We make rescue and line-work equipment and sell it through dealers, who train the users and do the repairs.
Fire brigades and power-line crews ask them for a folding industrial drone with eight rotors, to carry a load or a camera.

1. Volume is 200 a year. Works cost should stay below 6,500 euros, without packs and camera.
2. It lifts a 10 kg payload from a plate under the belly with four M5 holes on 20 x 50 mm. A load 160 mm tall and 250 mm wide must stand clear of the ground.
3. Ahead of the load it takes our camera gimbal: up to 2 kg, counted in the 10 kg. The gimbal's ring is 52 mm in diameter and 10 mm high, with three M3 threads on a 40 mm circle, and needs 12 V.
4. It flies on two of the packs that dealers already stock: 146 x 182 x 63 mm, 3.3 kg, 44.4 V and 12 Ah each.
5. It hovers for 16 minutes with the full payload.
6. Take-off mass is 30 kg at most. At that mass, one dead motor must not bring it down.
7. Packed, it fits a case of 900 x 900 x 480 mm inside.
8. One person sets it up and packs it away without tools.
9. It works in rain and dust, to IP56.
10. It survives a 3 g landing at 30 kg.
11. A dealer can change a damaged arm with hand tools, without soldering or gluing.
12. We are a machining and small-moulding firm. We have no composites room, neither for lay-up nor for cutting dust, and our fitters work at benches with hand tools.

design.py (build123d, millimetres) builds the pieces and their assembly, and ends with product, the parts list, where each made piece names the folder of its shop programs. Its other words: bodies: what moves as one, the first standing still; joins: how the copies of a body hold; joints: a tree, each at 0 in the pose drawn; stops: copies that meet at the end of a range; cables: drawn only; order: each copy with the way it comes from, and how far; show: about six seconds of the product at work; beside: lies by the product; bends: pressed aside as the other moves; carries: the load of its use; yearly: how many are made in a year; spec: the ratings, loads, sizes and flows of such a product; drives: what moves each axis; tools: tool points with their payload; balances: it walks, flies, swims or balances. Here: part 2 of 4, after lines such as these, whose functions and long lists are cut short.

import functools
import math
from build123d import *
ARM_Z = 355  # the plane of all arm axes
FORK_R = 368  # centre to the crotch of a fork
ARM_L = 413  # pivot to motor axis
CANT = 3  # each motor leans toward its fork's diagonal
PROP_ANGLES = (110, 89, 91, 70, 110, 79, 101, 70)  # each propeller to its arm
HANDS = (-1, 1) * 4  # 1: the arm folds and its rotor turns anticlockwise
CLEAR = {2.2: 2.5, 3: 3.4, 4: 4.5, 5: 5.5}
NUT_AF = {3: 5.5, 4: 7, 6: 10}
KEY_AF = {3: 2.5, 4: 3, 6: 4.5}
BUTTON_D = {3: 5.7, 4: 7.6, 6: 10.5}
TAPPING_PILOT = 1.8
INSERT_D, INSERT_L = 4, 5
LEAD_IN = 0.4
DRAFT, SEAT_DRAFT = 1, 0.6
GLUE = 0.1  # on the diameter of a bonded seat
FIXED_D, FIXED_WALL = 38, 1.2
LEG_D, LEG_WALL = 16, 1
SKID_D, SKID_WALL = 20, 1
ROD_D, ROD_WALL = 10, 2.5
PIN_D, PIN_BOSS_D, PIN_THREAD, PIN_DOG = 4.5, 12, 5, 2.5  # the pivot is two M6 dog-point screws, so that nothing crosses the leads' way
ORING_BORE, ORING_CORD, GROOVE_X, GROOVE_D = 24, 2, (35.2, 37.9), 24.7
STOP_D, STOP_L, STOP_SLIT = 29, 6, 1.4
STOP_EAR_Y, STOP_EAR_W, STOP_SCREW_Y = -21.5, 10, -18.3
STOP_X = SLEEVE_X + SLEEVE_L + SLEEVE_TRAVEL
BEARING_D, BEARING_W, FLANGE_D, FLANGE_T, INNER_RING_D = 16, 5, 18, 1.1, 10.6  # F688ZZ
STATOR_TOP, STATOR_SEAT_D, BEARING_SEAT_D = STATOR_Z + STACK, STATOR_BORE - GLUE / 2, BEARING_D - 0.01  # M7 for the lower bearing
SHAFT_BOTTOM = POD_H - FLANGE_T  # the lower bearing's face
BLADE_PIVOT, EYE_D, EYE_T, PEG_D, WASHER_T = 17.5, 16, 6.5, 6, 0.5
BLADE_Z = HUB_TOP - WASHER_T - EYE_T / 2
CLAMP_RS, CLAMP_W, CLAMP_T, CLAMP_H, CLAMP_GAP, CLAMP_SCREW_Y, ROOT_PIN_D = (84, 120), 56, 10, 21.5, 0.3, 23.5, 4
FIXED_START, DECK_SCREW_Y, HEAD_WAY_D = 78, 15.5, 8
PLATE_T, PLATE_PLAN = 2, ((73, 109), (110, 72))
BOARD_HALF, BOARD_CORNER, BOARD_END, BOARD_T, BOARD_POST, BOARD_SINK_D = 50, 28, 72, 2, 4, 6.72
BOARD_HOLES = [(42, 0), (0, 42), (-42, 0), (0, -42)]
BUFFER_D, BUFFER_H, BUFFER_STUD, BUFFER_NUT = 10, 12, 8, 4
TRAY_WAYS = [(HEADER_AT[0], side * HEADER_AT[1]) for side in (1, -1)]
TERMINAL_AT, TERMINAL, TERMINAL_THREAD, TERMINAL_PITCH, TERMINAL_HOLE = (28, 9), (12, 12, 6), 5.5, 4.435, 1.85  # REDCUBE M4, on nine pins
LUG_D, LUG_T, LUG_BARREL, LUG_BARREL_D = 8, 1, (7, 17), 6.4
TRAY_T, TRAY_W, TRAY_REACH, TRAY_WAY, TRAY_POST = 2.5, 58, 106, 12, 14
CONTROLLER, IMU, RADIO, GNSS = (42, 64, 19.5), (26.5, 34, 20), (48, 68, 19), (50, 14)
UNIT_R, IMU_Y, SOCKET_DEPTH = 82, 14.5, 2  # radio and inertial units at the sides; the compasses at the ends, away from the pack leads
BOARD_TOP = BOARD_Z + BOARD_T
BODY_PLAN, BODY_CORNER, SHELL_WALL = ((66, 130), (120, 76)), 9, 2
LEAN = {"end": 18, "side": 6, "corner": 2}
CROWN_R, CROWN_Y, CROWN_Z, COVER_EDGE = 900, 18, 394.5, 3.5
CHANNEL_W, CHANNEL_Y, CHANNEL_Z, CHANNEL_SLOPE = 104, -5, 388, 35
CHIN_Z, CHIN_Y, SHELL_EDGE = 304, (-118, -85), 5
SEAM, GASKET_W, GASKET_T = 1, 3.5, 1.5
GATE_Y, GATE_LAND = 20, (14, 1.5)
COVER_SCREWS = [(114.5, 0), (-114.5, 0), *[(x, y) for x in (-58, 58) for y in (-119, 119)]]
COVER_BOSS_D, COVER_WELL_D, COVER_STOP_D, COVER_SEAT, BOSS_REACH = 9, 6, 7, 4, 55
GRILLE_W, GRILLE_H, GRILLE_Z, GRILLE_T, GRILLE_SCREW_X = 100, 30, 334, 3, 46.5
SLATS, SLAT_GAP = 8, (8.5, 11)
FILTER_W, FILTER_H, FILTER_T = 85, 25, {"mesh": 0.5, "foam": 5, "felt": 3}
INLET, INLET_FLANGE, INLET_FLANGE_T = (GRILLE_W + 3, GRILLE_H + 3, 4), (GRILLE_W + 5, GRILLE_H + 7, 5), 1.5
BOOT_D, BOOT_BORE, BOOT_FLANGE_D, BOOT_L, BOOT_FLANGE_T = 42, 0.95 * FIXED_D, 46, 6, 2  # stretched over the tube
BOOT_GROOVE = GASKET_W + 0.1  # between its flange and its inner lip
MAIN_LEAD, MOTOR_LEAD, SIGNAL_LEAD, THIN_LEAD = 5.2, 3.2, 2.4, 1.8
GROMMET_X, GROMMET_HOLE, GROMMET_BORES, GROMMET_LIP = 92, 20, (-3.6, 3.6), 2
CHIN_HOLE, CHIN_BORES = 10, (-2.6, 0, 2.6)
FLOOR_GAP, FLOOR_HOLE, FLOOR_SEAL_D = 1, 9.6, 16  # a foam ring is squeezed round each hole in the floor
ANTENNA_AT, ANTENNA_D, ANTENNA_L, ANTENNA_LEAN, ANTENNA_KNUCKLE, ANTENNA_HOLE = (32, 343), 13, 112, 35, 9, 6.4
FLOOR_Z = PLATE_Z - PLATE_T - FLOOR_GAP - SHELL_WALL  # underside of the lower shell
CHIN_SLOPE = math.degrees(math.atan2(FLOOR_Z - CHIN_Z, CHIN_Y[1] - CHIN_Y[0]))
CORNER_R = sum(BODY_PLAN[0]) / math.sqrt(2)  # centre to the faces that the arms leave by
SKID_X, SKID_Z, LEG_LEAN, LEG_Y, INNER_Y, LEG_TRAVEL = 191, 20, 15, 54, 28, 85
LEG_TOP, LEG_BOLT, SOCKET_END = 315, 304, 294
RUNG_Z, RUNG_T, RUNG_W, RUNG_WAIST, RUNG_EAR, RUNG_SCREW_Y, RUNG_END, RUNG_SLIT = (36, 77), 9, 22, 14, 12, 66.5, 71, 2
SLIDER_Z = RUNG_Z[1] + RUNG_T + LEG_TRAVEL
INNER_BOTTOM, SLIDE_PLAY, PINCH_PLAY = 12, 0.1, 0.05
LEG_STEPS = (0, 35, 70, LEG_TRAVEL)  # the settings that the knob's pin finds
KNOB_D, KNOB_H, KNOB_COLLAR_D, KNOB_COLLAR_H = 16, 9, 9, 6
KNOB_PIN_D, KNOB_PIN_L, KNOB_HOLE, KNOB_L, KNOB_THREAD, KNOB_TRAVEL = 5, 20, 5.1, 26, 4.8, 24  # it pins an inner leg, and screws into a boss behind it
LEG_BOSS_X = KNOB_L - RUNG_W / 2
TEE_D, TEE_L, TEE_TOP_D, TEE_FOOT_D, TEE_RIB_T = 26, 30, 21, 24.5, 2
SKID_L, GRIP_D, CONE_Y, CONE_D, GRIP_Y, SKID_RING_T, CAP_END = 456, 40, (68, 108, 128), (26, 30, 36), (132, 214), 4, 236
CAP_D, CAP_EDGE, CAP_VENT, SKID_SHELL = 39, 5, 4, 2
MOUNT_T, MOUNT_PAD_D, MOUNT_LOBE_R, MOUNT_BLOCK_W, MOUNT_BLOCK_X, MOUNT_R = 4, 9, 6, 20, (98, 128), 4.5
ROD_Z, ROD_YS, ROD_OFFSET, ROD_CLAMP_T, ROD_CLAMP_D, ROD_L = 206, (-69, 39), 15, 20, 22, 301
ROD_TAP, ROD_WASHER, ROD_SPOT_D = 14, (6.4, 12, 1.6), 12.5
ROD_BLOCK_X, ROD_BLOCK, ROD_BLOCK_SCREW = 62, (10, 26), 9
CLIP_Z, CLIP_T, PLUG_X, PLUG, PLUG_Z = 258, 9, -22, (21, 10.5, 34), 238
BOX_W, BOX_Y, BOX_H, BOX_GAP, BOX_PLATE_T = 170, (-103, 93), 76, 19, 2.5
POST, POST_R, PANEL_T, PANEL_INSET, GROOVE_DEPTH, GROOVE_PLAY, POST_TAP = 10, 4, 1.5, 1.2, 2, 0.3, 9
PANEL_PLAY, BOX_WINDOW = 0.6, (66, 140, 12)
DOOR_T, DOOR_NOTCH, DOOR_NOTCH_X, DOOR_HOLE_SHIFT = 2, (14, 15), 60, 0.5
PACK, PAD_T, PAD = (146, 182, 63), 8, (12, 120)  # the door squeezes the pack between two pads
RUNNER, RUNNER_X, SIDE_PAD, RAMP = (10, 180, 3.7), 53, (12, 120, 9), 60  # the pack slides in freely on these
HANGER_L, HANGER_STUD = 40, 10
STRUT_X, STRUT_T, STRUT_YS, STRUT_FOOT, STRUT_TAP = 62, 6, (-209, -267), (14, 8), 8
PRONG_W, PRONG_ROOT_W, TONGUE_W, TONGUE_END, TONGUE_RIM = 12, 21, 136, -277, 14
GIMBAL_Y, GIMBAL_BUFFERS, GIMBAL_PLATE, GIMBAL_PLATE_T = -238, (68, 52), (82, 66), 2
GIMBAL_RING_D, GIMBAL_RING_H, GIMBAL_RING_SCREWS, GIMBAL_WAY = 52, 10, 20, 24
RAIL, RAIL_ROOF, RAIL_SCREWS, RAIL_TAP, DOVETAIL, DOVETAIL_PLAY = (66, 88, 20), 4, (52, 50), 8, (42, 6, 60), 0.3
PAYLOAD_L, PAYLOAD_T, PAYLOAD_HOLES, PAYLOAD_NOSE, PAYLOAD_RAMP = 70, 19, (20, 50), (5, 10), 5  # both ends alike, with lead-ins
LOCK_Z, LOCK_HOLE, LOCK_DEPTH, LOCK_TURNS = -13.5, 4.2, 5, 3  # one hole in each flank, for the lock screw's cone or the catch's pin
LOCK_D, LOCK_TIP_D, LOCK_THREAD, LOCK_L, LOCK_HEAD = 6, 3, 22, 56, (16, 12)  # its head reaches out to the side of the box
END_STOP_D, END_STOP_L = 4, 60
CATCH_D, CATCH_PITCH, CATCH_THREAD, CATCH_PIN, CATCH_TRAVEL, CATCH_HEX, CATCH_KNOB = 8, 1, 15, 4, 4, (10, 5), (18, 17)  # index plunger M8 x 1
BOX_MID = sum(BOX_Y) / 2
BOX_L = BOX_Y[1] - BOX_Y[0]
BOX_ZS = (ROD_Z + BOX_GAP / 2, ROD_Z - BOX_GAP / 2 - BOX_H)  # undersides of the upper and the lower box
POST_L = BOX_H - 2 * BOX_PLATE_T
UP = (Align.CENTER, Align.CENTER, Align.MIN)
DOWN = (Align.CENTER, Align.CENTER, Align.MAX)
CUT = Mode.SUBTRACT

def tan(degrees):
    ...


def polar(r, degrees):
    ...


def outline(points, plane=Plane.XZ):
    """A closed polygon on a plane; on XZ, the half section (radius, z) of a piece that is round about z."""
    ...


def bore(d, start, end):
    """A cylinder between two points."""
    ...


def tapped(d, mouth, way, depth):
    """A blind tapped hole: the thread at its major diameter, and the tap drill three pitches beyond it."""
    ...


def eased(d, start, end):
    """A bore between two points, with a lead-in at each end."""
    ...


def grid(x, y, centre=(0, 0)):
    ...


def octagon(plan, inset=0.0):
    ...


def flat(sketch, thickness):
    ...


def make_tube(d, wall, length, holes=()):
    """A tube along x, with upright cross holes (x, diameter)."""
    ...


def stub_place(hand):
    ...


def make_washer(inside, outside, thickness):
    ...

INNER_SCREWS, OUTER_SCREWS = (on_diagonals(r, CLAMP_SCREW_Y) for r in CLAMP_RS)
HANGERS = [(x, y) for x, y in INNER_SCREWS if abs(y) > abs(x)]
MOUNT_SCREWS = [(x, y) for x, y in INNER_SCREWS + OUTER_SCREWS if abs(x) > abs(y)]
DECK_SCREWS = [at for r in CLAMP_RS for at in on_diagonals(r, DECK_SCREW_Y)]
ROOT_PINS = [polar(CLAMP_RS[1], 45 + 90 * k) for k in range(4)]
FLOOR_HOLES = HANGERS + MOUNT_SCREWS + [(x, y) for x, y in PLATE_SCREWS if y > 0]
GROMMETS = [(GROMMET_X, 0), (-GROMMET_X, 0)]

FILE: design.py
def centre_plate_outline(lower):
    """The lower plate is open toward the sides for the pack leads, the upper one toward the ends over the satellite receivers."""
    turn = 0 if lower else 90
    with BuildSketch() as plate:
        Polygon(*octagon(PLATE_PLAN), align=None)
        with PolarLocations(CLAMP_RS[0] - 4, 2, start_angle=90 - turn):
            RectangleRounded(36, 56, 8, mode=CUT)
        if lower:
            with PolarLocations(GROMMET_X + 10, 2):
                RectangleRounded(60, 56, 8, mode=CUT)
            RectangleRounded(60, 60, 14, mode=CUT)
        else:
            with PolarLocations(UNIT_R + 23, 2, start_angle=turn):
                RectangleRounded(100, 56, 20, mode=CUT)
            RectangleRounded(60, 80, 14, mode=CUT)
            with PolarLocations(PLATE_PLAN[0][1], 2, start_angle=turn):  # clear of the cover's channel and of its side bosses
                RectangleRounded(20, CHANNEL_W + 12, 6, mode=CUT)
            with Locations(*COVER_SCREWS[:2]):
                Circle(COVER_BOSS_D / 2 + 2, mode=CUT)
        with Locations(*(BOARD_HOLES if lower else DECK_SCREWS)):
            Circle(CLEAR[3] / 2, mode=CUT)
        with Locations(*INNER_SCREWS, *OUTER_SCREWS):
            Circle((CLEAR[4] if lower else HEAD_WAY_D) / 2, mode=CUT)
        with Locations(*ROOT_PINS):
            Circle(CLEAR[4] / 2, mode=CUT)
    return plate.sketch


def make_lower_plate():
    with BuildPart() as plate:
        extrude(centre_plate_outline(lower=True), amount=PLATE_T)
        with Locations(*[Pos(x, y, 0) * Rot(180, 0, 0) for x, y in BOARD_HOLES]):
            CounterSinkHole(CLEAR[3] / 2, BOARD_SINK_D / 2, PLATE_T, 90)
    return plate.part


def make_upper_plate():
    return flat(centre_plate_outline(lower=False), PLATE_T)


def board_outline():
    """The power circuit in the middle, and two converters on each tongue."""
    with BuildSketch() as board:
        Polygon(*octagon(((BOARD_CORNER, BOARD_HALF), (BOARD_HALF, BOARD_CORNER))), align=None)
        Rectangle(2 * BOARD_CORNER, 2 * BOARD_END)
        fillet(board.vertices().filter_by(lambda v: abs(v.Y) > BOARD_CORNER + 1), 3)
        with Locations(*BOARD_HOLES):
            Circle(3.2 / 2, mode=CUT)
        with Locations(*grid(2 * TERMINAL_AT[0], 2 * TERMINAL_AT[1])), GridLocations(TERMINAL_PITCH, TERMINAL_PITCH, 3, 3):
            Circle(TERMINAL_HOLE / 2, mode=CUT)
    return board.sketch


def make_distribution_board():
    return flat(board_outline(), BOARD_T)


def make_pack_terminal():
    """A brass block that is soldered into the board; its pins are left undrawn."""
    with BuildPart() as terminal:
        Box(*TERMINAL, align=UP)
        with Locations((0, 0, TERMINAL[2])):
            Cylinder(4 / 2, TERMINAL_THREAD, align=DOWN, mode=CUT)
    return terminal.part


def make_ring_lug():
    """Crimped on a pack lead, which leaves toward +x."""
    axis = LUG_BARREL_D / 2
    with BuildPart() as lug:
        with BuildSketch():
            Circle(LUG_D / 2)
            Rectangle(LUG_BARREL[0] + 2, LUG_D / 2, align=(Align.MIN, Align.CENTER))
            Circle(4.3 / 2, mode=CUT)
        extrude(amount=LUG_T)
        add(bore(LUG_BARREL_D, (LUG_BARREL[0], 0, axis), (LUG_BARREL[1], 0, axis)))
        add(bore(MAIN_LEAD, (LUG_BARREL[0] + 3, 0, axis), (LUG_BARREL[1], 0, axis)), mode=CUT)
    return lug.part


def tray_outline():
    with BuildSketch() as tray:
        Rectangle(2 * TRAY_REACH, TRAY_W)
        Rectangle(TRAY_W, 2 * TRAY_REACH)
        fillet(tray.vertices(), 4)
        with Locations(*BOARD_HOLES):
            Circle(CLEAR[3] / 2, mode=CUT)
        with Locations(*TRAY_WAYS):
            Circle(TRAY_WAY / 2, mode=CUT)
    return tray.sketch


def make_avionics_tray():
    return flat(tray_outline(), TRAY_T)


def make_avionics(size):
    """A boxed unit with a row of sockets in each wall."""
    with BuildPart() as unit:
        Box(*size, align=UP)
        fillet(unit.edges().filter_by(Axis.Z), 3)
        chamfer(unit.edges().group_by(Axis.Z)[-1], 1)
        with Locations((0, size[1] / 2, size[2] / 2), (0, -size[1] / 2, size[2] / 2)):
            Box(size[0] - 8, 2 * SOCKET_DEPTH, 6, mode=CUT)
        with Locations((size[0] / 2, 0, size[2] / 2), (-size[0] / 2, 0, size[2] / 2)):
            Box(2 * SOCKET_DEPTH, size[1] - 10, 6, mode=CUT)
    return unit.part


def make_satellite_receiver():
    with BuildPart() as puck:
        Cylinder(GNSS[0] / 2, GNSS[1], align=UP)
        fillet(puck.edges().sort_by(Axis.Z)[-1], 5)
    return puck.part


# ======== Body shells

def body_plan(inset=0.0):
    with BuildSketch() as plan:
        Polygon(*octagon(BODY_PLAN, inset), align=None)
        fillet(plan.vertices(), BODY_CORNER - inset)
    return plan.sketch


def arm_holes(d):
    return [bore(d, (*polar(CORNER_R - 12, 45 + 90 * k), ARM_Z), (*polar(CORNER_R + 12, 45 + 90 * k), ARM_Z)) for k in range(4)]


@functools.cache
def cover_body(inset=0.0):
    """The cover as a solid, or with an inset the room in it: leaning walls, a domed top, and the channel between the shoulders."""
    rim = ARM_Z + SEAM / 2
    walls = [(BODY_PLAN[1][0], 0, "side"), (BODY_PLAN[1][0], 180, "side"), (BODY_PLAN[0][1], 90, "end"), (BODY_PLAN[0][1], 270, "end"),
             *[(CORNER_R, 45 + 90 * k, "corner") for k in range(4)]]
    with BuildPart() as body:
        with Locations((0, 0, rim)):
            Box(300, 300, 60, align=UP)
        for distance, angle, kind in walls:
            split(bisect_by=Plane((*polar(distance - inset, angle), rim), z_dir=(*polar(1, angle), tan(LEAN[kind]))), keep=Keep.BOTTOM)
        fillet(body.edges().filter_by(lambda e: e.bounding_box().size.Z > 30), BODY_CORNER - inset)
        with Locations((0, CROWN_Y, CROWN_Z - CROWN_R)):
            Sphere(CROWN_R - inset, rotation=(0, 90, 0), mode=Mode.INTERSECT)
        fillet(body.faces().filter_by(GeomType.SPHERE)[0].edges(), COVER_EDGE - inset)
        r, half = CROWN_R - inset, CHANNEL_W / 2 + inset * tan(CHANNEL_SLOPE / 2)
        flare = 20 / tan(CHANNEL_SLOPE)
        with BuildSketch(Plane.XZ.offset(-CHANNEL_Y).shift_origin((0, CHANNEL_Y, CHANNEL_Z - CROWN_R))) as channel:
            Polygon((-half, r), (half, r), (half + flare, r + 20), (-half - flare, r + 20), align=None)
            fillet(channel.vertices().group_by(Axis.Y)[0], 10 + inset)
        axle = Axis((0, CHANNEL_Y, CHANNEL_Z - CROWN_R), (1, 0, 0))
        revolve(channel.sketch.rotate(axle, -12), axle, 24, mode=CUT)
    return body.part


def drafted(d, at, length, grows=True):
    """A boss or well that runs up (down, if the length is negative) from a point, with draft."""
    change = abs(length) * tan(SEAT_DRAFT) * (1 if grows else -1)
    return Solid.make_cone(d / 2, d / 2 + change, abs(length), Plane(at, z_dir=(0, 0, length)))


def make_top_cover():
    rim, seat = ARM_Z + SEAM / 2, ARM_Z + INSERT_L + 2
    with BuildPart() as room:
        add(cover_body(SHELL_WALL))
        add([drafted(COVER_BOSS_D, (x, y, rim), BOSS_REACH) - drafted(INSERT_D, (x, y, seat), BOSS_REACH, grows=False) for x, y in COVER_SCREWS], mode=CUT)
    with BuildPart() as cover:
        add(cover_body())
        with Locations((BODY_PLAN[1][0], GATE_Y, rim)):  # an upright land, where the gate is trimmed
            Box(SHELL_WALL / 2, *GATE_LAND, align=(Align.MAX, Align.CENTER, Align.MIN))
        add(room.part, mode=CUT)
        with Locations(*[(x, y, ARM_Z) for x, y in COVER_SCREWS]):
            Cylinder(COVER_STOP_D / 2, SEAM, align=UP)  # stops that set the gasket's squeeze
            Cylinder(INSERT_D / 2, seat - ARM_Z, align=UP, mode=CUT)
        add(arm_holes(BOOT_D), mode=CUT)
    return cover.part


@functools.cache
def shell_body(inset=0.0):
    """The lower shell as a solid, or the room in it: flat under the frame, dropping to the chin."""
    top, nose, tail = ARM_Z - SEAM / 2, -BODY_PLAN[0][1] - 5, BODY_PLAN[0][1] + 5
    slip = inset * tan(CHIN_SLOPE / 2)
    with BuildPart() as body:
        extrude(Pos(0, 0, top) * body_plan(inset), amount=CHIN_Z - top - 5)
        draft(body.faces().filter_by(lambda f: abs(f.normal_at().Z) < 0.01), Plane.XY.offset(top).reverse(), DRAFT)
        with BuildSketch(Plane.YZ) as side:
            Polygon((nose, top), (nose, CHIN_Z + inset), (CHIN_Y[0] - slip, CHIN_Z + inset), (CHIN_Y[1] - slip, FLOOR_Z + inset), (tail, FLOOR_Z + inset), (tail, top), align=None)
            fillet(side.vertices().filter_by(lambda v: abs(v.X - CHIN_Y[0] + slip) < 0.01), 8 - inset)
            fillet(side.vertices().filter_by(lambda v: abs(v.X - CHIN_Y[1] + slip) < 0.01), 8 + inset)
        extrude(amount=BODY_PLAN[1][0] + 5, both=True, mode=Mode.INTERSECT)
        under = body.faces().filter_by(lambda f: f.normal_at().Z < -0.1)
        fillet([e for f in under for e in f.edges() if sum(e in g.edges() for g in under) == 1], SHELL_EDGE - inset)
    return body.part


def on_wall(distance, z):
    """The place on the lower shell's drafted wall, at that distance along +x and that height."""
    return Pos(distance, 0, ARM_Z - SEAM / 2) * Rot(0, DRAFT, 0) * Pos(0, 0, z - ARM_Z + SEAM / 2)


NOSE = Rot(0, 0, -90) * on_wall(BODY_PLAN[0][1], GRILLE_Z) * Plane.YZ.location
ANTENNAS = [Pos(0, ANTENNA_AT[0], 0) * Rot(0, 0, turn) * on_wall(BODY_PLAN[1][0], ANTENNA_AT[1]) for turn in (0, 180)]
CHIN = Pos(0, sum(CHIN_Y) / 2, (CHIN_Z + FLOOR_Z) / 2) * Rot(CHIN_SLOPE, 0, 0)  # z points into the shell
FILTER_DEPTH = GRILLE_T + sum(FILTER_T.values())


def rounded_outline(w, h, r=2):
    with BuildSketch() as sketch:
        RectangleRounded(w, h, r)
    return sketch.sketch


def inlet_core(reach=SHELL_WALL):
    return NOSE * Pos(0, 0, -SHELL_WALL) * flat(rounded_outline(INLET[0] + 2 * GLUE, INLET[1] + 2 * GLUE, INLET[2] + GLUE), reach)


def screw_wells():
    return [drafted(COVER_WELL_D, (x, y, ARM_Z - COVER_SEAT), -BOSS_REACH) for x, y in COVER_SCREWS]


def make_lower_shell(drilled=True):
    with BuildPart() as room:
        add(shell_body(SHELL_WALL))
        add([drafted(COVER_BOSS_D, (x, y, ARM_Z - SEAM / 2), -BOSS_REACH) for x, y in COVER_SCREWS], mode=CUT)
    with BuildPart() as shell:
        add(shell_body())
        add(room.part, mode=CUT)
        add(inlet_core(), mode=CUT)
        with Locations(*[(x, y, ARM_Z) for x, y in COVER_SCREWS]):
            Cylinder(COVER_STOP_D / 2, SEAM, align=DOWN)
            Cylinder(CLEAR[3] / 2, COVER_SEAT, align=DOWN, mode=CUT)
        add(screw_wells() + arm_holes(BOOT_D), mode=CUT)
        with Locations(*[(x, y, FLOOR_Z + SHELL_WALL) for x, y in FLOOR_HOLES]):
            Cylinder(FLOOR_HOLE / 2, 2 * SHELL_WALL, align=DOWN, mode=CUT)
        with Locations(*[(x, y, FLOOR_Z + SHELL_WALL) for x, y in GROMMETS]):
            Cylinder(GROMMET_HOLE / 2, SHELL_WALL, align=DOWN, mode=CUT)
        if drilled:
            add(CHIN * bore(CHIN_HOLE, (0, 0, -1), (0, 0, 2 * SHELL_WALL)), mode=CUT)
            add([place * bore(ANTENNA_HOLE, (-2 * SHELL_WALL, 0, 0), (1, 0, 0)) for place in ANTENNAS], mode=CUT)
    return shell.part


def make_filter_housing():
    """Bonded into the nose from inside; z points out of the wall."""
    with BuildPart() as housing:
        extrude(rounded_outline(*INLET), amount=-FILTER_DEPTH - SHELL_WALL)
        extrude(Pos(0, 0, -SHELL_WALL) * rounded_outline(*INLET_FLANGE), amount=-INLET_FLANGE_T)
        extrude(rounded_outline(GRILLE_W + 0.6, GRILLE_H + 0.6, 3.3), amount=-GRILLE_T, mode=CUT)
        extrude(rounded_outline(FILTER_W + 0.4, FILTER_H + 0.4), amount=-FILTER_DEPTH, mode=CUT)
        with BuildSketch():
            with GridLocations(FILTER_W / 3, 0, 3, 1):
                RectangleRounded(FILTER_W / 3 - 3, FILTER_H - 4, 2)
        extrude(amount=-FILTER_DEPTH - SHELL_WALL, mode=CUT)
        with Locations((GRILLE_SCREW_X, 0), (-GRILLE_SCREW_X, 0)):
            Hole(TAPPING_PILOT / 2, FILTER_DEPTH - 2)
    return housing.part


def gasket_outline(end):
    """The strip on the rim from boot to boot, round an end of the body or along a side."""
    with BuildSketch() as strip:
        add(body_plan(0.2) - body_plan(GASKET_W))
        with Locations(polar(BOOT_D / math.sqrt(2), 90 if end else 0)):
            Rectangle(200, 200, rotation=45 if end else -45, align=(Align.MIN, Align.MIN), mode=Mode.INTERSECT)
        with Locations(*COVER_SCREWS):
            Circle(COVER_STOP_D / 2 + 0.2, mode=CUT)
    return strip.sketch


def make_end_gasket():
    return flat(gasket_outline(end=True), GASKET_T)


def make_side_gasket():
    return flat(gasket_outline(end=False), GASKET_T)


def make_floor_seal():
    return make_washer(FLOOR_HOLE, FLOOR_SEAL_D, GASKET_T)


def make_grille():
    with BuildPart() as grille:
        with BuildSketch():
            RectangleRounded(GRILLE_W, GRILLE_H, 3)
            with GridLocations(FILTER_W / SLATS, SLAT_GAP[1] + 1.5, SLATS, 2):
                RectangleRounded(*SLAT_GAP, 1, mode=CUT)
        extrude(amount=GRILLE_T)
        with Locations((GRILLE_SCREW_X, 0, GRILLE_T), (-GRILLE_SCREW_X, 0, GRILLE_T)):
            CounterBoreHole(CLEAR[2.2] / 2, 2.3, GRILLE_T / 2)
    return grille.part


def make_filter(layer):
    return flat(rounded_outline(FILTER_W, FILTER_H), FILTER_T[layer])


def make_arm_boot():
    with BuildPart() as boot:
        revolve(outline([(BOOT_BORE / 2, -BOOT_L), (BOOT_FLANGE_D / 2, -BOOT_L), (BOOT_FLANGE_D / 2, -BOOT_GROOVE), (BOOT_D / 2, -BOOT_GROOVE), (BOOT_D / 2, 0),
                         (BOOT_FLANGE_D / 2, 0), (BOOT_FLANGE_D / 2, BOOT_FLANGE_T / 2), (FIXED_D / 2 + 1, BOOT_FLANGE_T + 1), (BOOT_BORE / 2, BOOT_FLANGE_T + 1)]), Axis.Z)
    return boot.part


def make_antenna():
    """A rod on a knuckle; its M6 bush points to -x through the wall."""
    knuckle = Vector(ANTENNA_KNUCKLE, 0, 0)
    way = Vector(polar(1, ANTENNA_LEAN)[1], 0, -polar(1, ANTENNA_LEAN)[0])
    with BuildPart() as antenna:
        add(bore(6, (-7, 0, 0), (0, 0, 0)))
        add(bore(10, (0, 0, 0), knuckle))
        with Locations(knuckle):
            Sphere(ANTENNA_D / 2 - 0.3)
        add(bore(10, knuckle, knuckle + way * 16))
        rod = bore(ANTENNA_D, knuckle + way * 14, knuckle + way * ANTENNA_L)
        add(rod.fillet(1.5, rod.edges().filter_by(GeomType.CIRCLE)))
    return antenna.part


# ======== Landing gear

LEG_PLACE = Pos(SKID_X, 0, SKID_Z) * Rot(0, -LEG_LEAN, 0)
LEG_L = LEG_TOP - RUNG_Z[0]
LEG_HOLES = [(LEG_BOLT - RUNG_Z[0], CLEAR[3])]
INNER_L = SLIDER_Z + RUNG_T - INNER_BOTTOM
KNOB_Z, SLIDER_SCREW_Z = RUNG_Z[1] + RUNG_T / 2, SLIDER_Z + RUNG_T / 2
INNER_HOLES = [*[(KNOB_Z + step - INNER_BOTTOM, KNOB_HOLE) for step in LEG_STEPS], (SLIDER_SCREW_Z - INNER_BOTTOM, CLEAR[3])]
ROD_W = (ROD_Z - SKID_Z) / math.cos(math.radians(LEG_LEAN))  # the cross rods, along the leg
ROD_SEAT = ROD_L / 2 - SKID_X + (ROD_Z - SKID_Z) * tan(LEG_LEAN)  # from a leg's axis to the rod's end
MOUNT_HOLES = [(x, y) for x, y in MOUNT_SCREWS if x > 0]


def make_main_leg():
    return make_tube(LEG_D, LEG_WALL, LEG_L, LEG_HOLES)


def make_inner_leg():
    return make_tube(LEG_D, LEG_WALL, INNER_L, INNER_HOLES)


def make_skid():
    return make_tube(SKID_D, SKID_WALL, SKID_L)


def make_skid_grip():
    return make_tube(GRIP_D, (GRIP_D - SKID_D) / 2, GRIP_Y[1] - GRIP_Y[0])


def make_cross_rod():
    with BuildPart() as rod:
        add(make_tube(ROD_D, ROD_WALL, ROD_L))
        chamfer(rod.edges().filter_by(GeomType.CIRCLE).group_by(SortBy.RADIUS)[-1], 2 * LEAD_IN)
        add([bore(6, (0, 0, 0), (ROD_TAP, 0, 0)), bore(6, (ROD_L, 0, 0), (ROD_L - ROD_TAP, 0, 0))], mode=CUT)
    return rod.part


def mount_blocks():
    with BuildSketch() as blocks:
        with Locations((sum(MOUNT_BLOCK_X) / 2, LEG_Y), (sum(MOUNT_BLOCK_X) / 2, -LEG_Y)):
            RectangleRounded(MOUNT_BLOCK_X[1] - MOUNT_BLOCK_X[0], MOUNT_BLOCK_W, 2)
    return blocks.sketch


def mount_outline():
    (x0, y0), (x1, y1) = sorted((x, y) for x, y in MOUNT_HOLES if y > 0)
    r, near, far = MOUNT_LOBE_R, LEG_Y - MOUNT_BLOCK_W / 2, LEG_Y + MOUNT_BLOCK_W / 2
    half = [(x0 + 2, near - 16), (x0 + 18, near), (MOUNT_BLOCK_X[1], near), (MOUNT_BLOCK_X[1], far), (x1 + r, far), (x1 + r, y1 + r), (x1 - r / 2, y1 + r), (x0 - r, y0 + r / 2)]
    with BuildSketch() as flange:
        Polygon(*half, *[(x, -y) for x, y in half[::-1]], align=None)
        fillet(flange.vertices().filter_by(lambda v: v.X < MOUNT_BLOCK_X[1] - 1), MOUNT_R)
    return flange.sketch


def make_leg_mount():
    with BuildPart() as mount:
        extrude(Pos(0, 0, FLOOR_Z) * mount_outline(), amount=-MOUNT_T)
        extrude(Pos(0, 0, FLOOR_Z) * mount_blocks(), amount=-30)
        with Locations(*[(x, y, FLOOR_Z) for x, y in MOUNT_HOLES]):
            Cylinder(MOUNT_PAD_D / 2, SHELL_WALL + FLOOR_GAP, align=UP)
            Cylinder(CLEAR[4] / 2, 4 * MOUNT_T, mode=CUT)
        add(LEG_PLACE * Solid.make_box(60, 200, SOCKET_END, Plane((-30, -100, 0))), mode=CUT)
        add(LEG_PLACE * Solid.make_box(30, 200, 100, Plane((MOUNT_BLOCK_W / 2, -100, SOCKET_END - 1))), mode=CUT)
        for y in (-LEG_Y, LEG_Y):
            add([LEG_PLACE * bore(LEG_D + GLUE, (0, y, 0), (0, y, LEG_TOP)), LEG_PLACE * Pos(0, y, SOCKET_END) * Solid.make_cone((LEG_D + GLUE) / 2 + LEAD_IN, LEG_D / 2 - 1, LEAD_IN + GLUE / 2 + 1)], mode=CUT)
            add(LEG_PLACE * bore(CLEAR[3], (0, y - MOUNT_BLOCK_W / 2, LEG_BOLT), (0, y + MOUNT_BLOCK_W / 2, LEG_BOLT)), mode=CUT)
    return mount.part


def hollow_corners(builder):
    """The corners of a sketch that a mill has to round."""
    inside = lambda v, angle: builder.face().is_inside(Vector(v) + Vector(polar(0.1, angle)))
    return [v for v in builder.vertices() if sum(inside(v, angle) for angle in range(0, 360, 10)) > 19]


def rung_outline():
    with BuildSketch() as rung:
        Rectangle(RUNG_WAIST, 2 * INNER_Y)
        RectangleRounded(RUNG_EAR, 2 * RUNG_END, 1)
        with Locations((0, (LEG_Y + INNER_Y) / 2), (0, -(LEG_Y + INNER_Y) / 2)):
            SlotCenterToCenter(LEG_Y - INNER_Y, RUNG_W, rotation=90)
        with Locations((RUNG_W / 2 - LEG_BOSS_X, -INNER_Y)):
            Circle(RUNG_W / 2)
        fillet(hollow_corners(rung), 3.5)
    return rung.sketch


def make_rung():
    """Pinched on both main legs. The inner tubes slide in it; in the upper rung, the knob pins one of them."""
    through = lambda d, y: eased(d, (0, y, -RUNG_T / 2), (0, y, RUNG_T / 2))
    with BuildPart() as rung:
        extrude(rung_outline(), amount=RUNG_T / 2, both=True)
        for side in (1, -1):
            y = side * RUNG_SCREW_Y
            add([through(LEG_D + PINCH_PLAY, side * LEG_Y), through(LEG_D + SLIDE_PLAY, side * INNER_Y)], mode=CUT)
            with Locations((0, y)):
                Box(RUNG_SLIT, 2 * (RUNG_SCREW_Y - LEG_Y), RUNG_T, mode=CUT)
            add([bore(CLEAR[3], (0, y, 0), (RUNG_W, y, 0)), bore(3, (0, y, 0), (-RUNG_W, y, 0))], mode=CUT)
        add([bore(KNOB_HOLE, (KNOB_THREAD - LEG_BOSS_X, -INNER_Y, 0), (RUNG_W, -INNER_Y, 0)), bore(4, (0, -INNER_Y, 0), (-RUNG_W, -INNER_Y, 0))], mode=CUT)
    return rung.part

def slider_outline():
    with BuildSketch() as slider:
        RectangleRounded(RUNG_W, 2 * LEG_Y - 2, 1.5)
        with Locations(*[(RUNG_W / 2 - LEG_BOSS_X, y) for y in (INNER_Y, -INNER_Y)]):
            Circle(RUNG_W / 2)
        fillet(hollow_corners(slider), 4.5)
        with Locations((0, LEG_Y), (0, -LEG_Y)):
            Circle(LEG_D / 2 + 0.2, mode=CUT)
        with Locations((RUNG_W / 2, 0), (-RUNG_W / 2, 0)):
            RectangleRounded(RUNG_W - RUNG_WAIST + 4, INNER_Y + 4, 5, mode=CUT)
    return slider.sketch


def make_slider():
    """Screwed to both inner tubes, so that the lower leg comes off whole."""
    with BuildPart() as slider:
        extrude(slider_outline(), amount=RUNG_T)
        for y in (INNER_Y, -INNER_Y):
            at = lambda x: (x, y, RUNG_T / 2)
            add([eased(LEG_D + SLIDE_PLAY, (0, y, 0), (0, y, RUNG_T)), bore(CLEAR[3], at(0), at(RUNG_W)), bore(3, at(0), at(-RUNG_W))], mode=CUT)
    return slider.part


def knob_profile():
    """The outside of the leg knob (radius, z) from its tip: thread, pin, collar and head."""
    r, pin, collar, top = KNOB_D / 2, KNOB_PIN_D / 2, KNOB_COLLAR_D / 2, KNOB_COLLAR_H + KNOB_H
    return [(1.5, -KNOB_L), (2, 0.5 - KNOB_L), (2, -KNOB_PIN_L - 0.5), (pin, -KNOB_PIN_L), (pin, 0), (collar, 0), (collar, KNOB_COLLAR_H), (r - 1, KNOB_COLLAR_H),
            (r, KNOB_COLLAR_H + 1), (r, top - 1), (r - 1, top)]


def make_leg_knob():
    with BuildPart() as knob:
        revolve(outline([(0, -KNOB_L), *knob_profile(), (0, KNOB_COLLAR_H + KNOB_H)]), Axis.Z)
    return knob.part


def tee_cores(reach=TEE_L):
    """The bore for the skid, along y, and the socket for the inner tube."""
    return bore(SKID_D + GLUE, (0, -reach, 0), (0, reach, 0)), bore(LEG_D + GLUE, (0, 0, INNER_BOTTOM), (0, 0, RUNG_Z[0] + reach))


def make_tee():
    with BuildPart() as tee:
        Cylinder(TEE_D / 2, TEE_L, rotation=(90, 0, 0))
        chamfer(tee.edges().filter_by(GeomType.CIRCLE), 1)
        Cone(TEE_FOOT_D / 2 + 0.3, TEE_TOP_D / 2, RUNG_Z[0], align=UP)
        foot, top = TEE_L / 2 - 1, TEE_TOP_D / 2 - 0.5
        extrude(outline([(-foot, 0), (foot, 0), (foot, TEE_D / 2), (top, RUNG_Z[0] - 1), (-top, RUNG_Z[0] - 1), (-foot, TEE_D / 2)], Plane.YZ), amount=TEE_RIB_T, both=True)
        add(tee_cores(), mode=CUT)
    return tee.part


def make_skid_cone():
    """The taper between skid and grip, cored from the grip's end; z runs along the skid from the aircraft's middle."""
    (start, step, end), (small, mid, wide) = CONE_Y, [d / 2 for d in CONE_D]
    seat, w = (SKID_D + GLUE) / 2, SKID_SHELL
    with BuildPart() as cone:
        revolve(outline([(seat, start), (small - 1, start), (small, start + 1), (mid, step - 2), (wide - 0.4, step + 1), (wide, end), (wide - w, end),
                         (wide - w - 0.4, step + 2), (mid - w, step - 1), (seat + 0.7, start + 18), (seat + 16 * tan(SEAT_DRAFT), start + 16)]), Axis.Z)
    return cone.part


def make_skid_ring():
    with BuildPart() as ring:
        Cylinder(GRIP_D / 2, SKID_RING_T, align=UP)
        chamfer(ring.edges(), 0.5)
        Hole((SKID_D + GLUE) / 2)
    return ring.part


def make_skid_cap():
    """A shell round a socket for the skid's end; z runs along the skid from the aircraft's middle."""
    start, r, seat, w = GRIP_Y[1] + SKID_RING_T, CAP_D / 2, (SKID_D + GLUE) / 2, SKID_SHELL
    lean = (CAP_END - start) * tan(DRAFT)
    with BuildPart() as cap:
        with BuildSketch(Plane.XZ) as section:
            Polygon((CAP_VENT / 2, CAP_END), (r - lean, CAP_END), (r, start), (r - w, start), (r - w - lean, CAP_END - w), (seat + w + lean, CAP_END - w),
                    (seat + w, start), (seat + (SKID_L / 2 - start) * tan(SEAT_DRAFT), start), (seat, SKID_L / 2), (seat - 1, SKID_L / 2), (seat - 1.2, CAP_END - w), (CAP_VENT / 2, CAP_END - w), align=None)
            fillet(section.vertices().filter_by(lambda v: abs(v.X - r + lean) < 0.01), CAP_EDGE)
            fillet(section.vertices().filter_by(lambda v: abs(v.X - r + w + lean) < 0.01), CAP_EDGE - w)
        revolve(axis=Axis.Z)
    return cap.part


ROD_CLAMP_SCREW_Y = LEG_D


def rod_clamp_outline():
    with BuildSketch() as clamp:
        with Locations((0, (ROD_CLAMP_D / 2 - ROD_OFFSET - ROD_D / 2 - 2.5) / 2)):
            RectangleRounded(ROD_CLAMP_D, ROD_CLAMP_D / 2 + ROD_OFFSET + ROD_D / 2 + 2.5, 8)
        RectangleRounded(RUNG_EAR, ROD_CLAMP_SCREW_Y + 4, 1, align=(Align.CENTER, Align.MIN))
        fillet(clamp.vertices().filter_by(lambda v: abs(abs(v.X) - RUNG_EAR / 2) < 0.01 and v.Y < ROD_CLAMP_SCREW_Y), MOUNT_R)
    return clamp.sketch


def make_rod_clamp(hand):
    """Pinched on a main leg along z; the cross rod passes ahead of the leg, level, and ends at a spot face for its washer."""
    rod = lambda u: (hand * polar(u, LEG_LEAN)[0], -ROD_OFFSET, -polar(u, LEG_LEAN)[1])
    with BuildPart() as clamp:
        extrude(rod_clamp_outline(), amount=ROD_CLAMP_T / 2, both=True)
        add(eased(LEG_D + PINCH_PLAY, (0, 0, -ROD_CLAMP_T / 2), (0, 0, ROD_CLAMP_T / 2)), mode=CUT)
        with Locations((0, ROD_CLAMP_SCREW_Y)):
            Box(RUNG_SLIT, 2 * ROD_CLAMP_SCREW_Y, 2 * ROD_CLAMP_T, mode=CUT)
        add([bore(ROD_D + SLIDE_PLAY, rod(-ROD_CLAMP_D), rod(ROD_CLAMP_D)), bore(ROD_SPOT_D, rod(ROD_SEAT), rod(ROD_CLAMP_D))], mode=CUT)
        at = lambda x: (x, ROD_CLAMP_SCREW_Y, 0)
        add([bore(CLEAR[3], at(0), at(hand * ROD_CLAMP_D)), bore(3, at(0), at(-hand * ROD_CLAMP_D))], mode=CUT)
    return clamp.part


def make_right_rod_clamp():
    return make_rod_clamp(1)


def make_left_rod_clamp():
    return make_rod_clamp(-1)


def rod_block_outline():
    return rounded_outline(ROD_BLOCK[1], BOX_GAP, 1)


def make_rod_block():
    """Between the two boxes, round a cross rod along z, which a set screw holds."""
    with BuildPart() as block:
        extrude(rod_block_outline(), amount=ROD_BLOCK[0] / 2, both=True)
        add([eased(ROD_D + SLIDE_PLAY, (0, 0, -ROD_BLOCK[0] / 2), (0, 0, ROD_BLOCK[0] / 2)), bore(4, (0, 0, 0), (ROD_BLOCK[1], 0, 0))], mode=CUT)
        for x in (-ROD_BLOCK_SCREW, ROD_BLOCK_SCREW):
            add(bore(3, (x, -BOX_GAP, 0), (x, BOX_GAP, 0)), mode=CUT)
    return block.part


CLIP_SCREW_X = LEG_D / 2 + 4.5


def make_plug_clip():
    """Pinched on a front leg; its loop holds the battery socket."""
    with BuildPart() as clip:
        with BuildSketch():
            Circle(LEG_D / 2 + 2)
            with Locations((PLUG_X + 1, 0)):
                RectangleRounded(PLUG[0] + 6, PLUG[1] + 4, 2)
            with Locations((CLIP_SCREW_X - 1, 0)):
                Rectangle(8.5, STOP_EAR_W)
            Circle(LEG_D / 2, mode=CUT)
            with Locations((PLUG_X, 0)):
                RectangleRounded(PLUG[0], PLUG[1], 2, mode=CUT)
            with Locations((CLIP_SCREW_X, -1)):
                Rectangle(LEG_D, STOP_SLIT, mode=CUT)
        extrude(amount=CLIP_T / 2, both=True)
        add([bore(CLEAR[2.2], (CLIP_SCREW_X, -1, 0), (CLIP_SCREW_X, -STOP_EAR_W, 0)), bore(TAPPING_PILOT, (CLIP_SCREW_X, -1, 0), (CLIP_SCREW_X, STOP_EAR_W, 0))], mode=CUT)
    return clip.part


def make_xt90(socket):
    """One half of an XT90 pair with its wire sheath; the halves meet at z = 0."""
    way = 1 if socket else -1
    with BuildPart() as half:
        extrude(rounded_outline(*PLUG[:2]), amount=way * PLUG[2])
        extrude(rounded_outline(PLUG[0] - 3, PLUG[1] - 3, 1), amount=9, mode=CUT if socket else Mode.ADD)
        with Locations((5.4, 0, way * PLUG[2]), (-5.4, 0, way * PLUG[2])):
            Cylinder(3, 8, mode=CUT)
    return half.part


# ======== Battery boxes, gimbal bracket and payload mount

POSTS = grid(BOX_W - POST, BOX_L - POST, (0, BOX_MID))
ROD_BLOCK_HOLES = [(x, y + dy) for y in ROD_YS for x in (-ROD_BLOCK_X, ROD_BLOCK_X) for dy in (-ROD_BLOCK_SCREW, ROD_BLOCK_SCREW)]
RAIL_HOLES = grid(*RAIL_SCREWS)
GIMBAL_HOLES = grid(*GIMBAL_BUFFERS, (0, GIMBAL_Y))
RING_HOLES = [(x, y + GIMBAL_Y) for x, y in (polar(GIMBAL_RING_SCREWS, a) for a in (30, 150, 270))]


def post_section():
    """The corner post's extrusion before its outer corner at +x, +y is rounded, with a groove in each inner face."""
    h, near = POST / 2, POST / 2 - PANEL_INSET + GROOVE_PLAY / 2
    far, floor = near - PANEL_T - GROOVE_PLAY, GROOVE_DEPTH - POST / 2
    side = [(-h, h), (-h, near), (floor, near), (floor, far), (-h, far)]
    return [(h, h), *side, (-h, -h), *[(y, x) for x, y in side[::-1]]]


def make_box_post(door=False):
    with BuildPart() as post:
        with BuildSketch() as section:
            Polygon(*post_section(), align=None)
            fillet(section.vertices().sort_by(Axis((0, 0, 0), (1, 1, 0)))[-1], POST_R)
        extrude(amount=POST_L / 2, both=True)
        for end in (1, -1):
            add(tapped(3, (0, 0, end * POST_L / 2), (0, 0, -end), POST_TAP), mode=CUT)
        if door:
            add(bore(3, (-DOOR_HOLE_SHIFT, -POST, 0), (-DOOR_HOLE_SHIFT, POST, 0)), mode=CUT)
    return post.part


def box_plate_outline(m3=(), m4=(), window=True):
    with BuildSketch() as plate:
        with Locations((0, BOX_MID)):
            RectangleRounded(BOX_W, BOX_L, POST_R)
            if window:  # saves mass and lets the pack's heat out
                RectangleRounded(*BOX_WINDOW, mode=CUT)
        with Locations(*POSTS, *m3):
            Circle(CLEAR[3] / 2, mode=CUT)
        if m4:
            with Locations(*m4):
                Circle(CLEAR[4] / 2, mode=CUT)
    return plate.sketch


def top_deck_outline():
    """The upper box's roof, with two prongs for the gimbal struts."""
    tip, root = STRUT_YS[0] - STRUT_FOOT[0] / 2, BOX_W / 2 - POST_R
    with BuildSketch() as deck:
        add(box_plate_outline(m4=HANGERS))
        for side in (1, -1):
            corners = [(root, BOX_Y[0]), (root - PRONG_ROOT_W + 4, BOX_Y[0]), (STRUT_X - PRONG_W / 2, tip), (STRUT_X + PRONG_W / 2, tip)]
            Polygon(*[(side * x, y) for x, y in corners[::side]], align=None)
        fillet(deck.vertices().group_by(Axis.Y)[0], 3)
        with Locations((STRUT_X, STRUT_YS[0]), (-STRUT_X, STRUT_YS[0])):
            Circle(CLEAR[3] / 2, mode=CUT)
    return deck.sketch


def lower_deck_outline():
    """The upper box's floor, with the tongue that the gimbal hangs under."""
    length = BOX_Y[0] - TONGUE_END
    with BuildSketch() as deck:
        add(box_plate_outline(ROD_BLOCK_HOLES))
        with Locations((0, TONGUE_END + length / 2)):
            Rectangle(TONGUE_W, length)
        fillet(deck.vertices().group_by(Axis.Y)[0], 5)
        back, front = BOX_Y[0] - 4, GIMBAL_Y + GIMBAL_PLATE[1] / 2 + 4
        with Locations((0, (back + front) / 2)):
            RectangleRounded(TONGUE_W - 2 * TONGUE_RIM + 16, back - front, 8, mode=CUT)
        with Locations((0, GIMBAL_Y)):
            Circle(GIMBAL_RING_D / 2, mode=CUT)
        with Locations((STRUT_X, STRUT_YS[1]), (-STRUT_X, STRUT_YS[1]), *GIMBAL_HOLES):
            Circle(CLEAR[3] / 2, mode=CUT)
    return deck.sketch


def make_top_deck():
    return flat(top_deck_outline(), BOX_PLATE_T)


def make_lower_deck():
    return flat(lower_deck_outline(), BOX_PLATE_T)


def make_box_roof():
    return flat(box_plate_outline(m3=ROD_BLOCK_HOLES), BOX_PLATE_T)


def make_box_floor():
    return flat(box_plate_outline(m4=RAIL_HOLES, window=False), BOX_PLATE_T)


def panel_outline(span):
    return rounded_outline(span - 2 * (POST - GROOVE_DEPTH) - PANEL_PLAY, POST_L - PANEL_PLAY, 0.5)


def make_side_panel():
    return flat(panel_outline(BOX_L), PANEL_T)


def make_front_panel():
    return flat(panel_outline(BOX_W), PANEL_T)


DOOR_SCREW_X = (BOX_W - POST) / 2 - DOOR_HOLE_SHIFT


def door_outline():
    with BuildSketch() as door:
        RectangleRounded(BOX_W - 2, BOX_H, 3)
        with Locations((DOOR_SCREW_X, 0), (-DOOR_SCREW_X, 0)):
            Circle(CLEAR[3] / 2, mode=CUT)
        with Locations((DOOR_NOTCH_X, -BOX_H / 2)):  # the pack's leads lie in this notch
            RectangleRounded(DOOR_NOTCH[0], 2 * DOOR_NOTCH[1], 4, mode=CUT)
    return door.sketch


def make_door():
    return flat(door_outline(), DOOR_T)


def make_pack_pad():
    return flat(rounded_outline(*PAD), PAD_T)


def make_ramp(w, length, t):
    """A strip along -y, whose end at the origin is bevelled to lead the pack in."""
    with BuildPart() as strip:
        extrude(outline([(-length, 0), (0, 0), (-t * tan(RAMP), t), (-length, t)], Plane.YZ), amount=w / 2, both=True)
    return strip.part


def make_pack_runner():
    return make_ramp(*RUNNER)


def make_side_pad():
    return make_ramp(*SIDE_PAD)


def make_battery_pack():
    with BuildPart() as pack:
        Box(*PACK)
        fillet(pack.edges().filter_by(Axis.Y), 5)
        chamfer(pack.faces().filter_by(Axis.Y).edges(), 1.5)
    return pack.part


def strut_outline():
    """Seen from the side: a foot under the prong, the slant, and a foot on the tongue."""
    (high, low), w, h = STRUT_YS, STRUT_FOOT[0] / 2, STRUT_FOOT[1]
    with BuildSketch() as strut:
        Polygon((low - w, 0), (low + w, 0), (low + w + 1, h - 3), (high + w, POST_L - h - 2), (high + w, POST_L), (high - w, POST_L), (high - w - 1, POST_L - h + 3), (low - w, h + 2), align=None)
    return strut.sketch


def make_gimbal_strut():
    with BuildPart() as strut:
        extrude(strut_outline(), amount=STRUT_T)
        add([tapped(3, (STRUT_YS[0], POST_L, STRUT_T / 2), (0, -1, 0), STRUT_TAP), tapped(3, (STRUT_YS[1], 0, STRUT_T / 2), (0, 1, 0), STRUT_TAP)], mode=CUT)
    return strut.part


def gimbal_plate_outline():
    with BuildSketch() as plate:
        with Locations((0, GIMBAL_Y)):
            RectangleRounded(*GIMBAL_PLATE, 7)
            Circle(GIMBAL_WAY / 2, mode=CUT)
        with Locations(*GIMBAL_HOLES, *RING_HOLES):
            Circle(CLEAR[3] / 2, mode=CUT)
    return plate.sketch


def make_gimbal_plate():
    return flat(gimbal_plate_outline(), GIMBAL_PLATE_T)


def make_gimbal_connector():
    """The bayonet ring that a camera gimbal locks into."""
    with BuildPart() as ring:
        Cylinder(GIMBAL_RING_D / 2, GIMBAL_RING_H, align=DOWN)
        chamfer(ring.edges().sort_by(Axis.Z)[0], 1.5)
        with Locations((0, 0, -GIMBAL_RING_H)):
            Cylinder(GIMBAL_RING_SCREWS - 4, 5, align=UP, mode=CUT)
            with PolarLocations(GIMBAL_RING_D / 2, 12):
                Cylinder(1.5, GIMBAL_RING_H, align=UP, mode=CUT)
        with Locations(*[(x, y - GIMBAL_Y) for x, y in RING_HOLES]):
            Cylinder(3 / 2, 6, align=DOWN, mode=CUT)
    return ring.part


def dovetail_corners():
    """Half of the payload dovetail (x, z below the rail's top): its crest and its root."""
    width, depth, angle = DOVETAIL
    return (width / 2, -RAIL_ROOF - DOVETAIL_PLAY), (width / 2 - depth / tan(angle), -RAIL_ROOF - DOVETAIL_PLAY - depth)


def rail_section():
    (crest, _), (root, low) = dovetail_corners()
    crest += DOVETAIL_PLAY / tan(DOVETAIL[2])
    half = [(RAIL[0] / 2, 0), (RAIL[0] / 2, -RAIL[2]), (root, -RAIL[2]), (root, low), (crest, -RAIL_ROOF)]
    return half + [(-x, z) for x, z in half[::-1]]


def payload_section():
    (crest, top), (root, low) = dovetail_corners()
    half = [(crest - 0.6, top), (crest - 0.6, top - 1), (root, low), (root - DOVETAIL_PLAY, low), (root - DOVETAIL_PLAY, top - PAYLOAD_T)]
    return half + [(-x, z) for x, z in half[::-1]]


PAYLOAD_TOP, PAYLOAD_FLANK = dovetail_corners()[0][1], dovetail_corners()[1][0] - DOVETAIL_PLAY
END_STOP_Y, LOCK_TIP_X = -(PAYLOAD_L + END_STOP_D) / 2, PAYLOAD_FLANK - (LOCK_D - LOCK_TIP_D) / 2


def make_payload_rail():
    """Open toward the tail; a pin across it stops the plate where the lock screw and the catch find their holes."""
    with BuildPart() as rail:
        extrude(outline(rail_section()), amount=RAIL[1] / 2, both=True)
        add([tapped(4, (x, y, 0), (0, 0, -1), RAIL_TAP) for x, y in RAIL_HOLES], mode=CUT)
        add([bore(d, (0, 0, LOCK_Z), (x, 0, LOCK_Z)) for d, x in ((LOCK_D, RAIL[0]), (CATCH_D, -RAIL[0]))], mode=CUT)
        add(bore(END_STOP_D, (-RAIL[0], END_STOP_Y, LOCK_Z), (RAIL[0], END_STOP_Y, LOCK_Z)), mode=CUT)
    return rail.part


def payload_plan():
    """Seen from above, each end tapers to a nose that finds the rail and pushes the catch back."""
    nose, end, wide = PAYLOAD_FLANK - PAYLOAD_NOSE[0], PAYLOAD_L / 2, DOVETAIL[0] / 2 + 1
    shoulder = end - (wide - nose) * PAYLOAD_NOSE[1] / PAYLOAD_NOSE[0]
    half = [(nose, -end), (wide, -shoulder), (wide, shoulder), (nose, end)]
    return outline(half + [(-x, -y) for x, y in half], Plane.XY)


def make_payload_plate():
    with BuildPart() as plate:
        extrude(outline(payload_section()), amount=PAYLOAD_L / 2, both=True)
        extrude(payload_plan(), amount=2 * PAYLOAD_T, both=True, mode=Mode.INTERSECT)
        for side in (1, -1):
            split(bisect_by=Plane((0, side * (PAYLOAD_L / 2 - PAYLOAD_RAMP), PAYLOAD_TOP), z_dir=(0, side, 1)), keep=Keep.BOTTOM)
            with Locations(Plane((side * PAYLOAD_FLANK, 0, LOCK_Z), z_dir=(side, 0, 0))):
                CounterSinkHole(LOCK_HOLE / 2, LOCK_D / 2, LOCK_DEPTH, 90)
        with Locations(*grid(*PAYLOAD_HOLES)):
            Hole(5 / 2)
    return plate.part


def lock_screw_profile():
    """The outside of the payload's lock screw (radius, z) from its cone; it has no shoulder, so the cone takes all its force."""
    r, head, top = LOCK_D / 2, LOCK_HEAD[0] / 2, LOCK_L + LOCK_HEAD[1]
    return [(LOCK_TIP_D / 2, 0), (r, r - LOCK_TIP_D / 2), (r, LOCK_L), (head - 1, LOCK_L), (head, LOCK_L + 1), (head, top - 1), (head - 1, top)]


def make_payload_lock_screw():
    with BuildPart() as screw:
        revolve(outline([(0, 0), *lock_screw_profile(), (0, LOCK_L + LOCK_HEAD[1])]), Axis.Z)
    return screw.part


# ======== Standard parts

def make_screw(head, d, length):
    """Socket screws: "cap" ISO 4762, "button" ISO 7380, "sunk" ISO 10642, "set" ISO 4026."""
    r = d / 2
    shank = [(0, -length), (r - 0.12 * d, -length), (r, 0.12 * d - length)]
    top = {"cap": [(r, 0), (NUT_AF[d] / 2, 0), (NUT_AF[d] / 2, d), (0, d)],
           "button": [(r, 0), (BUTTON_D[d] / 2, 0), (BUTTON_D[d] / 2, 0.08 * d), (0.75 * d, 0.35 * d), (0.39 * d, 0.55 * d), (0, 0.55 * d)],
           "sunk": [(r, -0.62 * d), (1.12 * d, 0), (0, 0)],
           "set": [(r, 0), (0, 0)]}[head]
    with BuildPart() as screw:
        revolve(outline(shank + top), Axis.Z)
        with BuildSketch(Plane.XY.offset(top[-1][1])):
            RegularPolygon(KEY_AF[d] / 2 if head == "cap" else KEY_AF[d] / 2 - 0.25, 6, major_radius=False)
        extrude(amount=-0.35 * d, mode=CUT)
    return screw.part


def make_tapping_screw(length):
    with BuildPart() as screw:
        revolve(outline([(0, -length), (0.2, -length), (1.1, 1.76 - length), (1.1, 0), (2.1, 0), (2.1, 1), (1.4, 1.8), (0, 1.8)]), Axis.Z)
    return screw.part


def make_nut(d, height, collar=0.0):
    with BuildPart() as nut:
        with BuildSketch():
            RegularPolygon(NUT_AF[d] / 2, 6, major_radius=False)
        extrude(amount=height)
        if collar:
            Cylinder(NUT_AF[d] / 2 - 0.2, height + collar, align=UP)
        Hole(d / 2)
    return nut.part


def make_pivot_screw():
    dog, end, head, top = PIN_D / 2 - 0.025, -PIN_THREAD - PIN_DOG, 4.5, 3.1
    with BuildPart() as screw:
        revolve(outline([(0, end), (dog - LEAD_IN, end), (dog, end + LEAD_IN), (dog, -PIN_THREAD), (3 - LEAD_IN, -PIN_THREAD), (3, LEAD_IN - PIN_THREAD), (3, 0),
                         (head, 0), (head, top - LEAD_IN), (head - LEAD_IN, top), (0, top)]), Axis.Z)
        with BuildSketch(Plane.XY.offset(top)):
            RegularPolygon(KEY_AF[4] / 2, 6, major_radius=False)
        extrude(amount=-2.5, mode=CUT)
    return screw.part


def make_spring_pin(d, length):
    with BuildPart() as pin:
        Cylinder(d / 2, length)
        chamfer(pin.edges().filter_by(GeomType.CIRCLE), 0.3)
        Hole(0.3 * d)
        Box(d, 0.1 * d, length, align=(Align.MIN, Align.CENTER, Align.CENTER), mode=CUT)
    return pin.part


def make_grooved_pin(d, length):
    with BuildPart() as pin:
        Cylinder(d / 2, length)
        chamfer(pin.edges().filter_by(GeomType.CIRCLE), 0.3)
    return pin.part


def make_o_ring():
    with BuildPart() as ring:
        Torus((ORING_BORE + ORING_CORD) / 2 + 0.2, ORING_CORD / 2)
    return ring.part


def make_insert():
    with BuildPart() as insert:
        Cylinder(INSERT_D / 2, INSERT_L, align=DOWN)
        Hole(3 / 2)
    return insert.part


def make_hanger():
    with BuildPart() as hanger:
        with BuildSketch():
            RegularPolygon(NUT_AF[4] / 2, 6, major_radius=False)
        extrude(amount=HANGER_L)
        Cylinder(4 / 2, HANGER_STUD, align=DOWN)
        with Locations((0, 0, HANGER_L)):
            Cylinder(4 / 2, 10, align=DOWN, mode=CUT)
    return hanger.part


def make_buffer():
    with BuildPart() as buffer:
        revolve(outline([(0, -BUFFER_STUD), (1.5, -BUFFER_STUD), (1.5, 0), (BUFFER_D / 2, 0), (BUFFER_D / 2, 1.5), (BUFFER_D / 2 - 0.8, BUFFER_H / 2), (BUFFER_D / 2, BUFFER_H - 1.5),
                         (BUFFER_D / 2, BUFFER_H), (1.5, BUFFER_H), (1.5, BUFFER_H - BUFFER_NUT - 1), (0, BUFFER_H - BUFFER_NUT - 1)]), Axis.Z)
    return buffer.part


def make_thumb_screw(length):
    with BuildPart() as screw:
        revolve(outline([(0, -length), (1.2, -length), (1.5, 0.3 - length), (1.5, 0), (3, 0), (3, 5), (6, 5), (6, 7.5), (0, 7.5)]), Axis.Z)
        with Locations((0, 0, 5)), PolarLocations(6, 16):
            Box(0.6, 0.6, 2.5, rotation=(0, 0, 45), align=UP, mode=CUT)
    return screw.part


def make_catch_body():
    with BuildPart() as body:
        Cylinder(CATCH_D / 2, CATCH_THREAD, align=DOWN)
        chamfer(body.edges().group_by(Axis.Z)[0], 0.6)
        with BuildSketch():
            RegularPolygon(CATCH_HEX[0] / 2, 6, major_radius=False)
        extrude(amount=CATCH_HEX[1])
        Hole(CATCH_PIN / 2 + 0.03)
    return body.part


def make_catch_plunger():
    pin, tip, low, r, h = CATCH_PIN / 2, -CATCH_THREAD - CATCH_TRAVEL, CATCH_HEX[1] + 0.3, CATCH_KNOB[0] / 2, CATCH_KNOB[1]
    with BuildPart() as plunger:
        revolve(outline([(0, tip), (pin - 0.3, tip), (pin, tip + 0.3), (pin, low), (0.6 * r, low), (0.6 * r, low + 0.3 * h), (r, low + 0.6 * h), (r, low + 0.75 * h),
                         (0.5 * r, low + h), (0, low + h)]), Axis.Z)
    return plunger.part


def make_grommet(hole, lead, places=(0,), t=SHELL_WALL):
    """Each lead has a bore of its own."""
    r, rim, lip = hole / 2, hole / 2 + GROMMET_LIP, GROMMET_LIP
    with BuildPart() as grommet:
        revolve(outline([(0, -lip), (rim, -lip), (rim, 0), (r, 0), (r, t), (rim, t), (r, t + lip), (0, t + lip)]), Axis.Z)
        with Locations(*[(x, 0) for x in places]):
            Hole(lead / 2)
    return grommet.part


# ======== Places

def facing(at, z, x=None):
    return Plane(at, x_dir=x, z_dir=z).location


def driven(at, way):
    """The place of a screw whose head bears at a point, and whose shank points that way."""
    return facing(at, -Vector(way))


def point(place, *at):
    return [round(v, 3) for v in (place * Pos(*at)).position]


def way(place, *along):
    return [round(v, 5) for v in ((place * Pos(*along)).position - place.position).normalized()]


ALONG_X, FLIP = Rot(0, 90, 0), Rot(180, 0, 0)
DIAGONALS = [Pos(0, 0, ARM_Z) * Rot(0, 0, 45 + 90 * k) for k in range(4)]
FORKS = [diagonal * Pos(FORK_R, 0, 0) for diagonal in DIAGONALS]
HINGES = [FORKS[i // 2] * stub_place(hand) for i, hand in enumerate(HANDS)]
STOP_RINGS = [hinge * Pos(STOP_X + STOP_L / 2, 0, 0) * Rot(0, -90, 0) for hinge in HINGES]
PODS = [hinge * Pos(ARM_L, 0, 0) * Rot(hand * CANT, 0, 0) for hinge, hand in zip(HINGES, HANDS)]
BEARINGS = [pod * end for pod in PODS for end in (Pos(0, 0, SHAFT_BOTTOM), Pos(0, 0, STATOR_TOP + FLANGE_T) * FLIP)]
ROTORS = [pod * Rot(0, 0, angle) for pod, angle in zip(PODS, PROP_ANGLES)]
BLADES = [[rotor * Rot(0, 0, turn) * Pos(BLADE_PIVOT, 0, BLADE_Z) for turn in (0, 180)] for rotor in ROTORS]
SIDES = [Rot(0, 0, 0), Rot(0, 0, 180)]
LEGS = [side * LEG_PLACE for side in SIDES]
LEFT_LEG = Pos(-SKID_X, 0, SKID_Z) * Rot(0, LEG_LEAN, 0)
SKID_ENDS = [leg * Rot(turn, 0, 0) for leg in LEGS for turn in (-90, 90)]
FRONT_LEGS = [LEGS[0] * Pos(0, -LEG_Y, 0), LEGS[1] * Pos(0, LEG_Y, 0)]
UP_THE_LEG = facing((0, 0, 0), (0, 1, 0), (0, 0, 1))
BOXES = [Pos(0, BOX_MID, z + BOX_H / 2) for z in BOX_ZS]
DOORS = [box * facing((0, BOX_L / 2 + DOOR_T, 0), (0, -1, 0), (x, 0, 0)) for box, x in zip(BOXES, (1, -1))]
PACK_AT = (0, (PANEL_INSET + PANEL_T) / 2, RUNNER[2] + (PACK[2] - POST_L) / 2)
PADS = [facing((0, PANEL_INSET + PANEL_T - BOX_L / 2, 0), (0, 1, 0), (0, 0, 1)), facing((0, BOX_L / 2, 0), (0, -1, 0), (0, 0, 1))]
RUNNERS = [Rot(0, turn, 0) * Pos(x, BOX_L / 2, -POST_L / 2) for turn in (0, 180) for x in (-RUNNER_X, RUNNER_X)]  # on the floor, then under the roof
SIDE_PADS = [Rot(0, turn, 0) * Pos(0, BOX_L / 2 - POST - 1, PANEL_INSET + PANEL_T - BOX_W / 2) for turn in (-90, 90)]
TERMINALS = [side * Pos(TERMINAL_AT[0], y, BOARD_TOP) for side in SIDES for y in (-TERMINAL_AT[1], TERMINAL_AT[1])]
KNOBS = [leg * Pos(RUNG_W / 2, -INNER_Y, KNOB_Z) * ALONG_X for leg in LEGS]
ROD_BLOCKS = [facing((x, y, ROD_Z), (1, 0, 0), (0, y, 0)) for y in ROD_YS for x in (-ROD_BLOCK_X, ROD_BLOCK_X)]
ROD_ENDS = [facing((x * ROD_L / 2, y, ROD_Z), (x, 0, 0)) for y in ROD_YS for x in (1, -1)]
PAYLOAD = Pos(0, 0, BOX_ZS[1])
LOCK, CATCH = PAYLOAD * facing((LOCK_TIP_X, 0, LOCK_Z), (1, 0, 0)), PAYLOAD * facing((-RAIL[0] / 2, 0, LOCK_Z), (-1, 0, 0))
GIMBAL_Z = BOX_ZS[0] - BUFFER_H - GIMBAL_PLATE_T
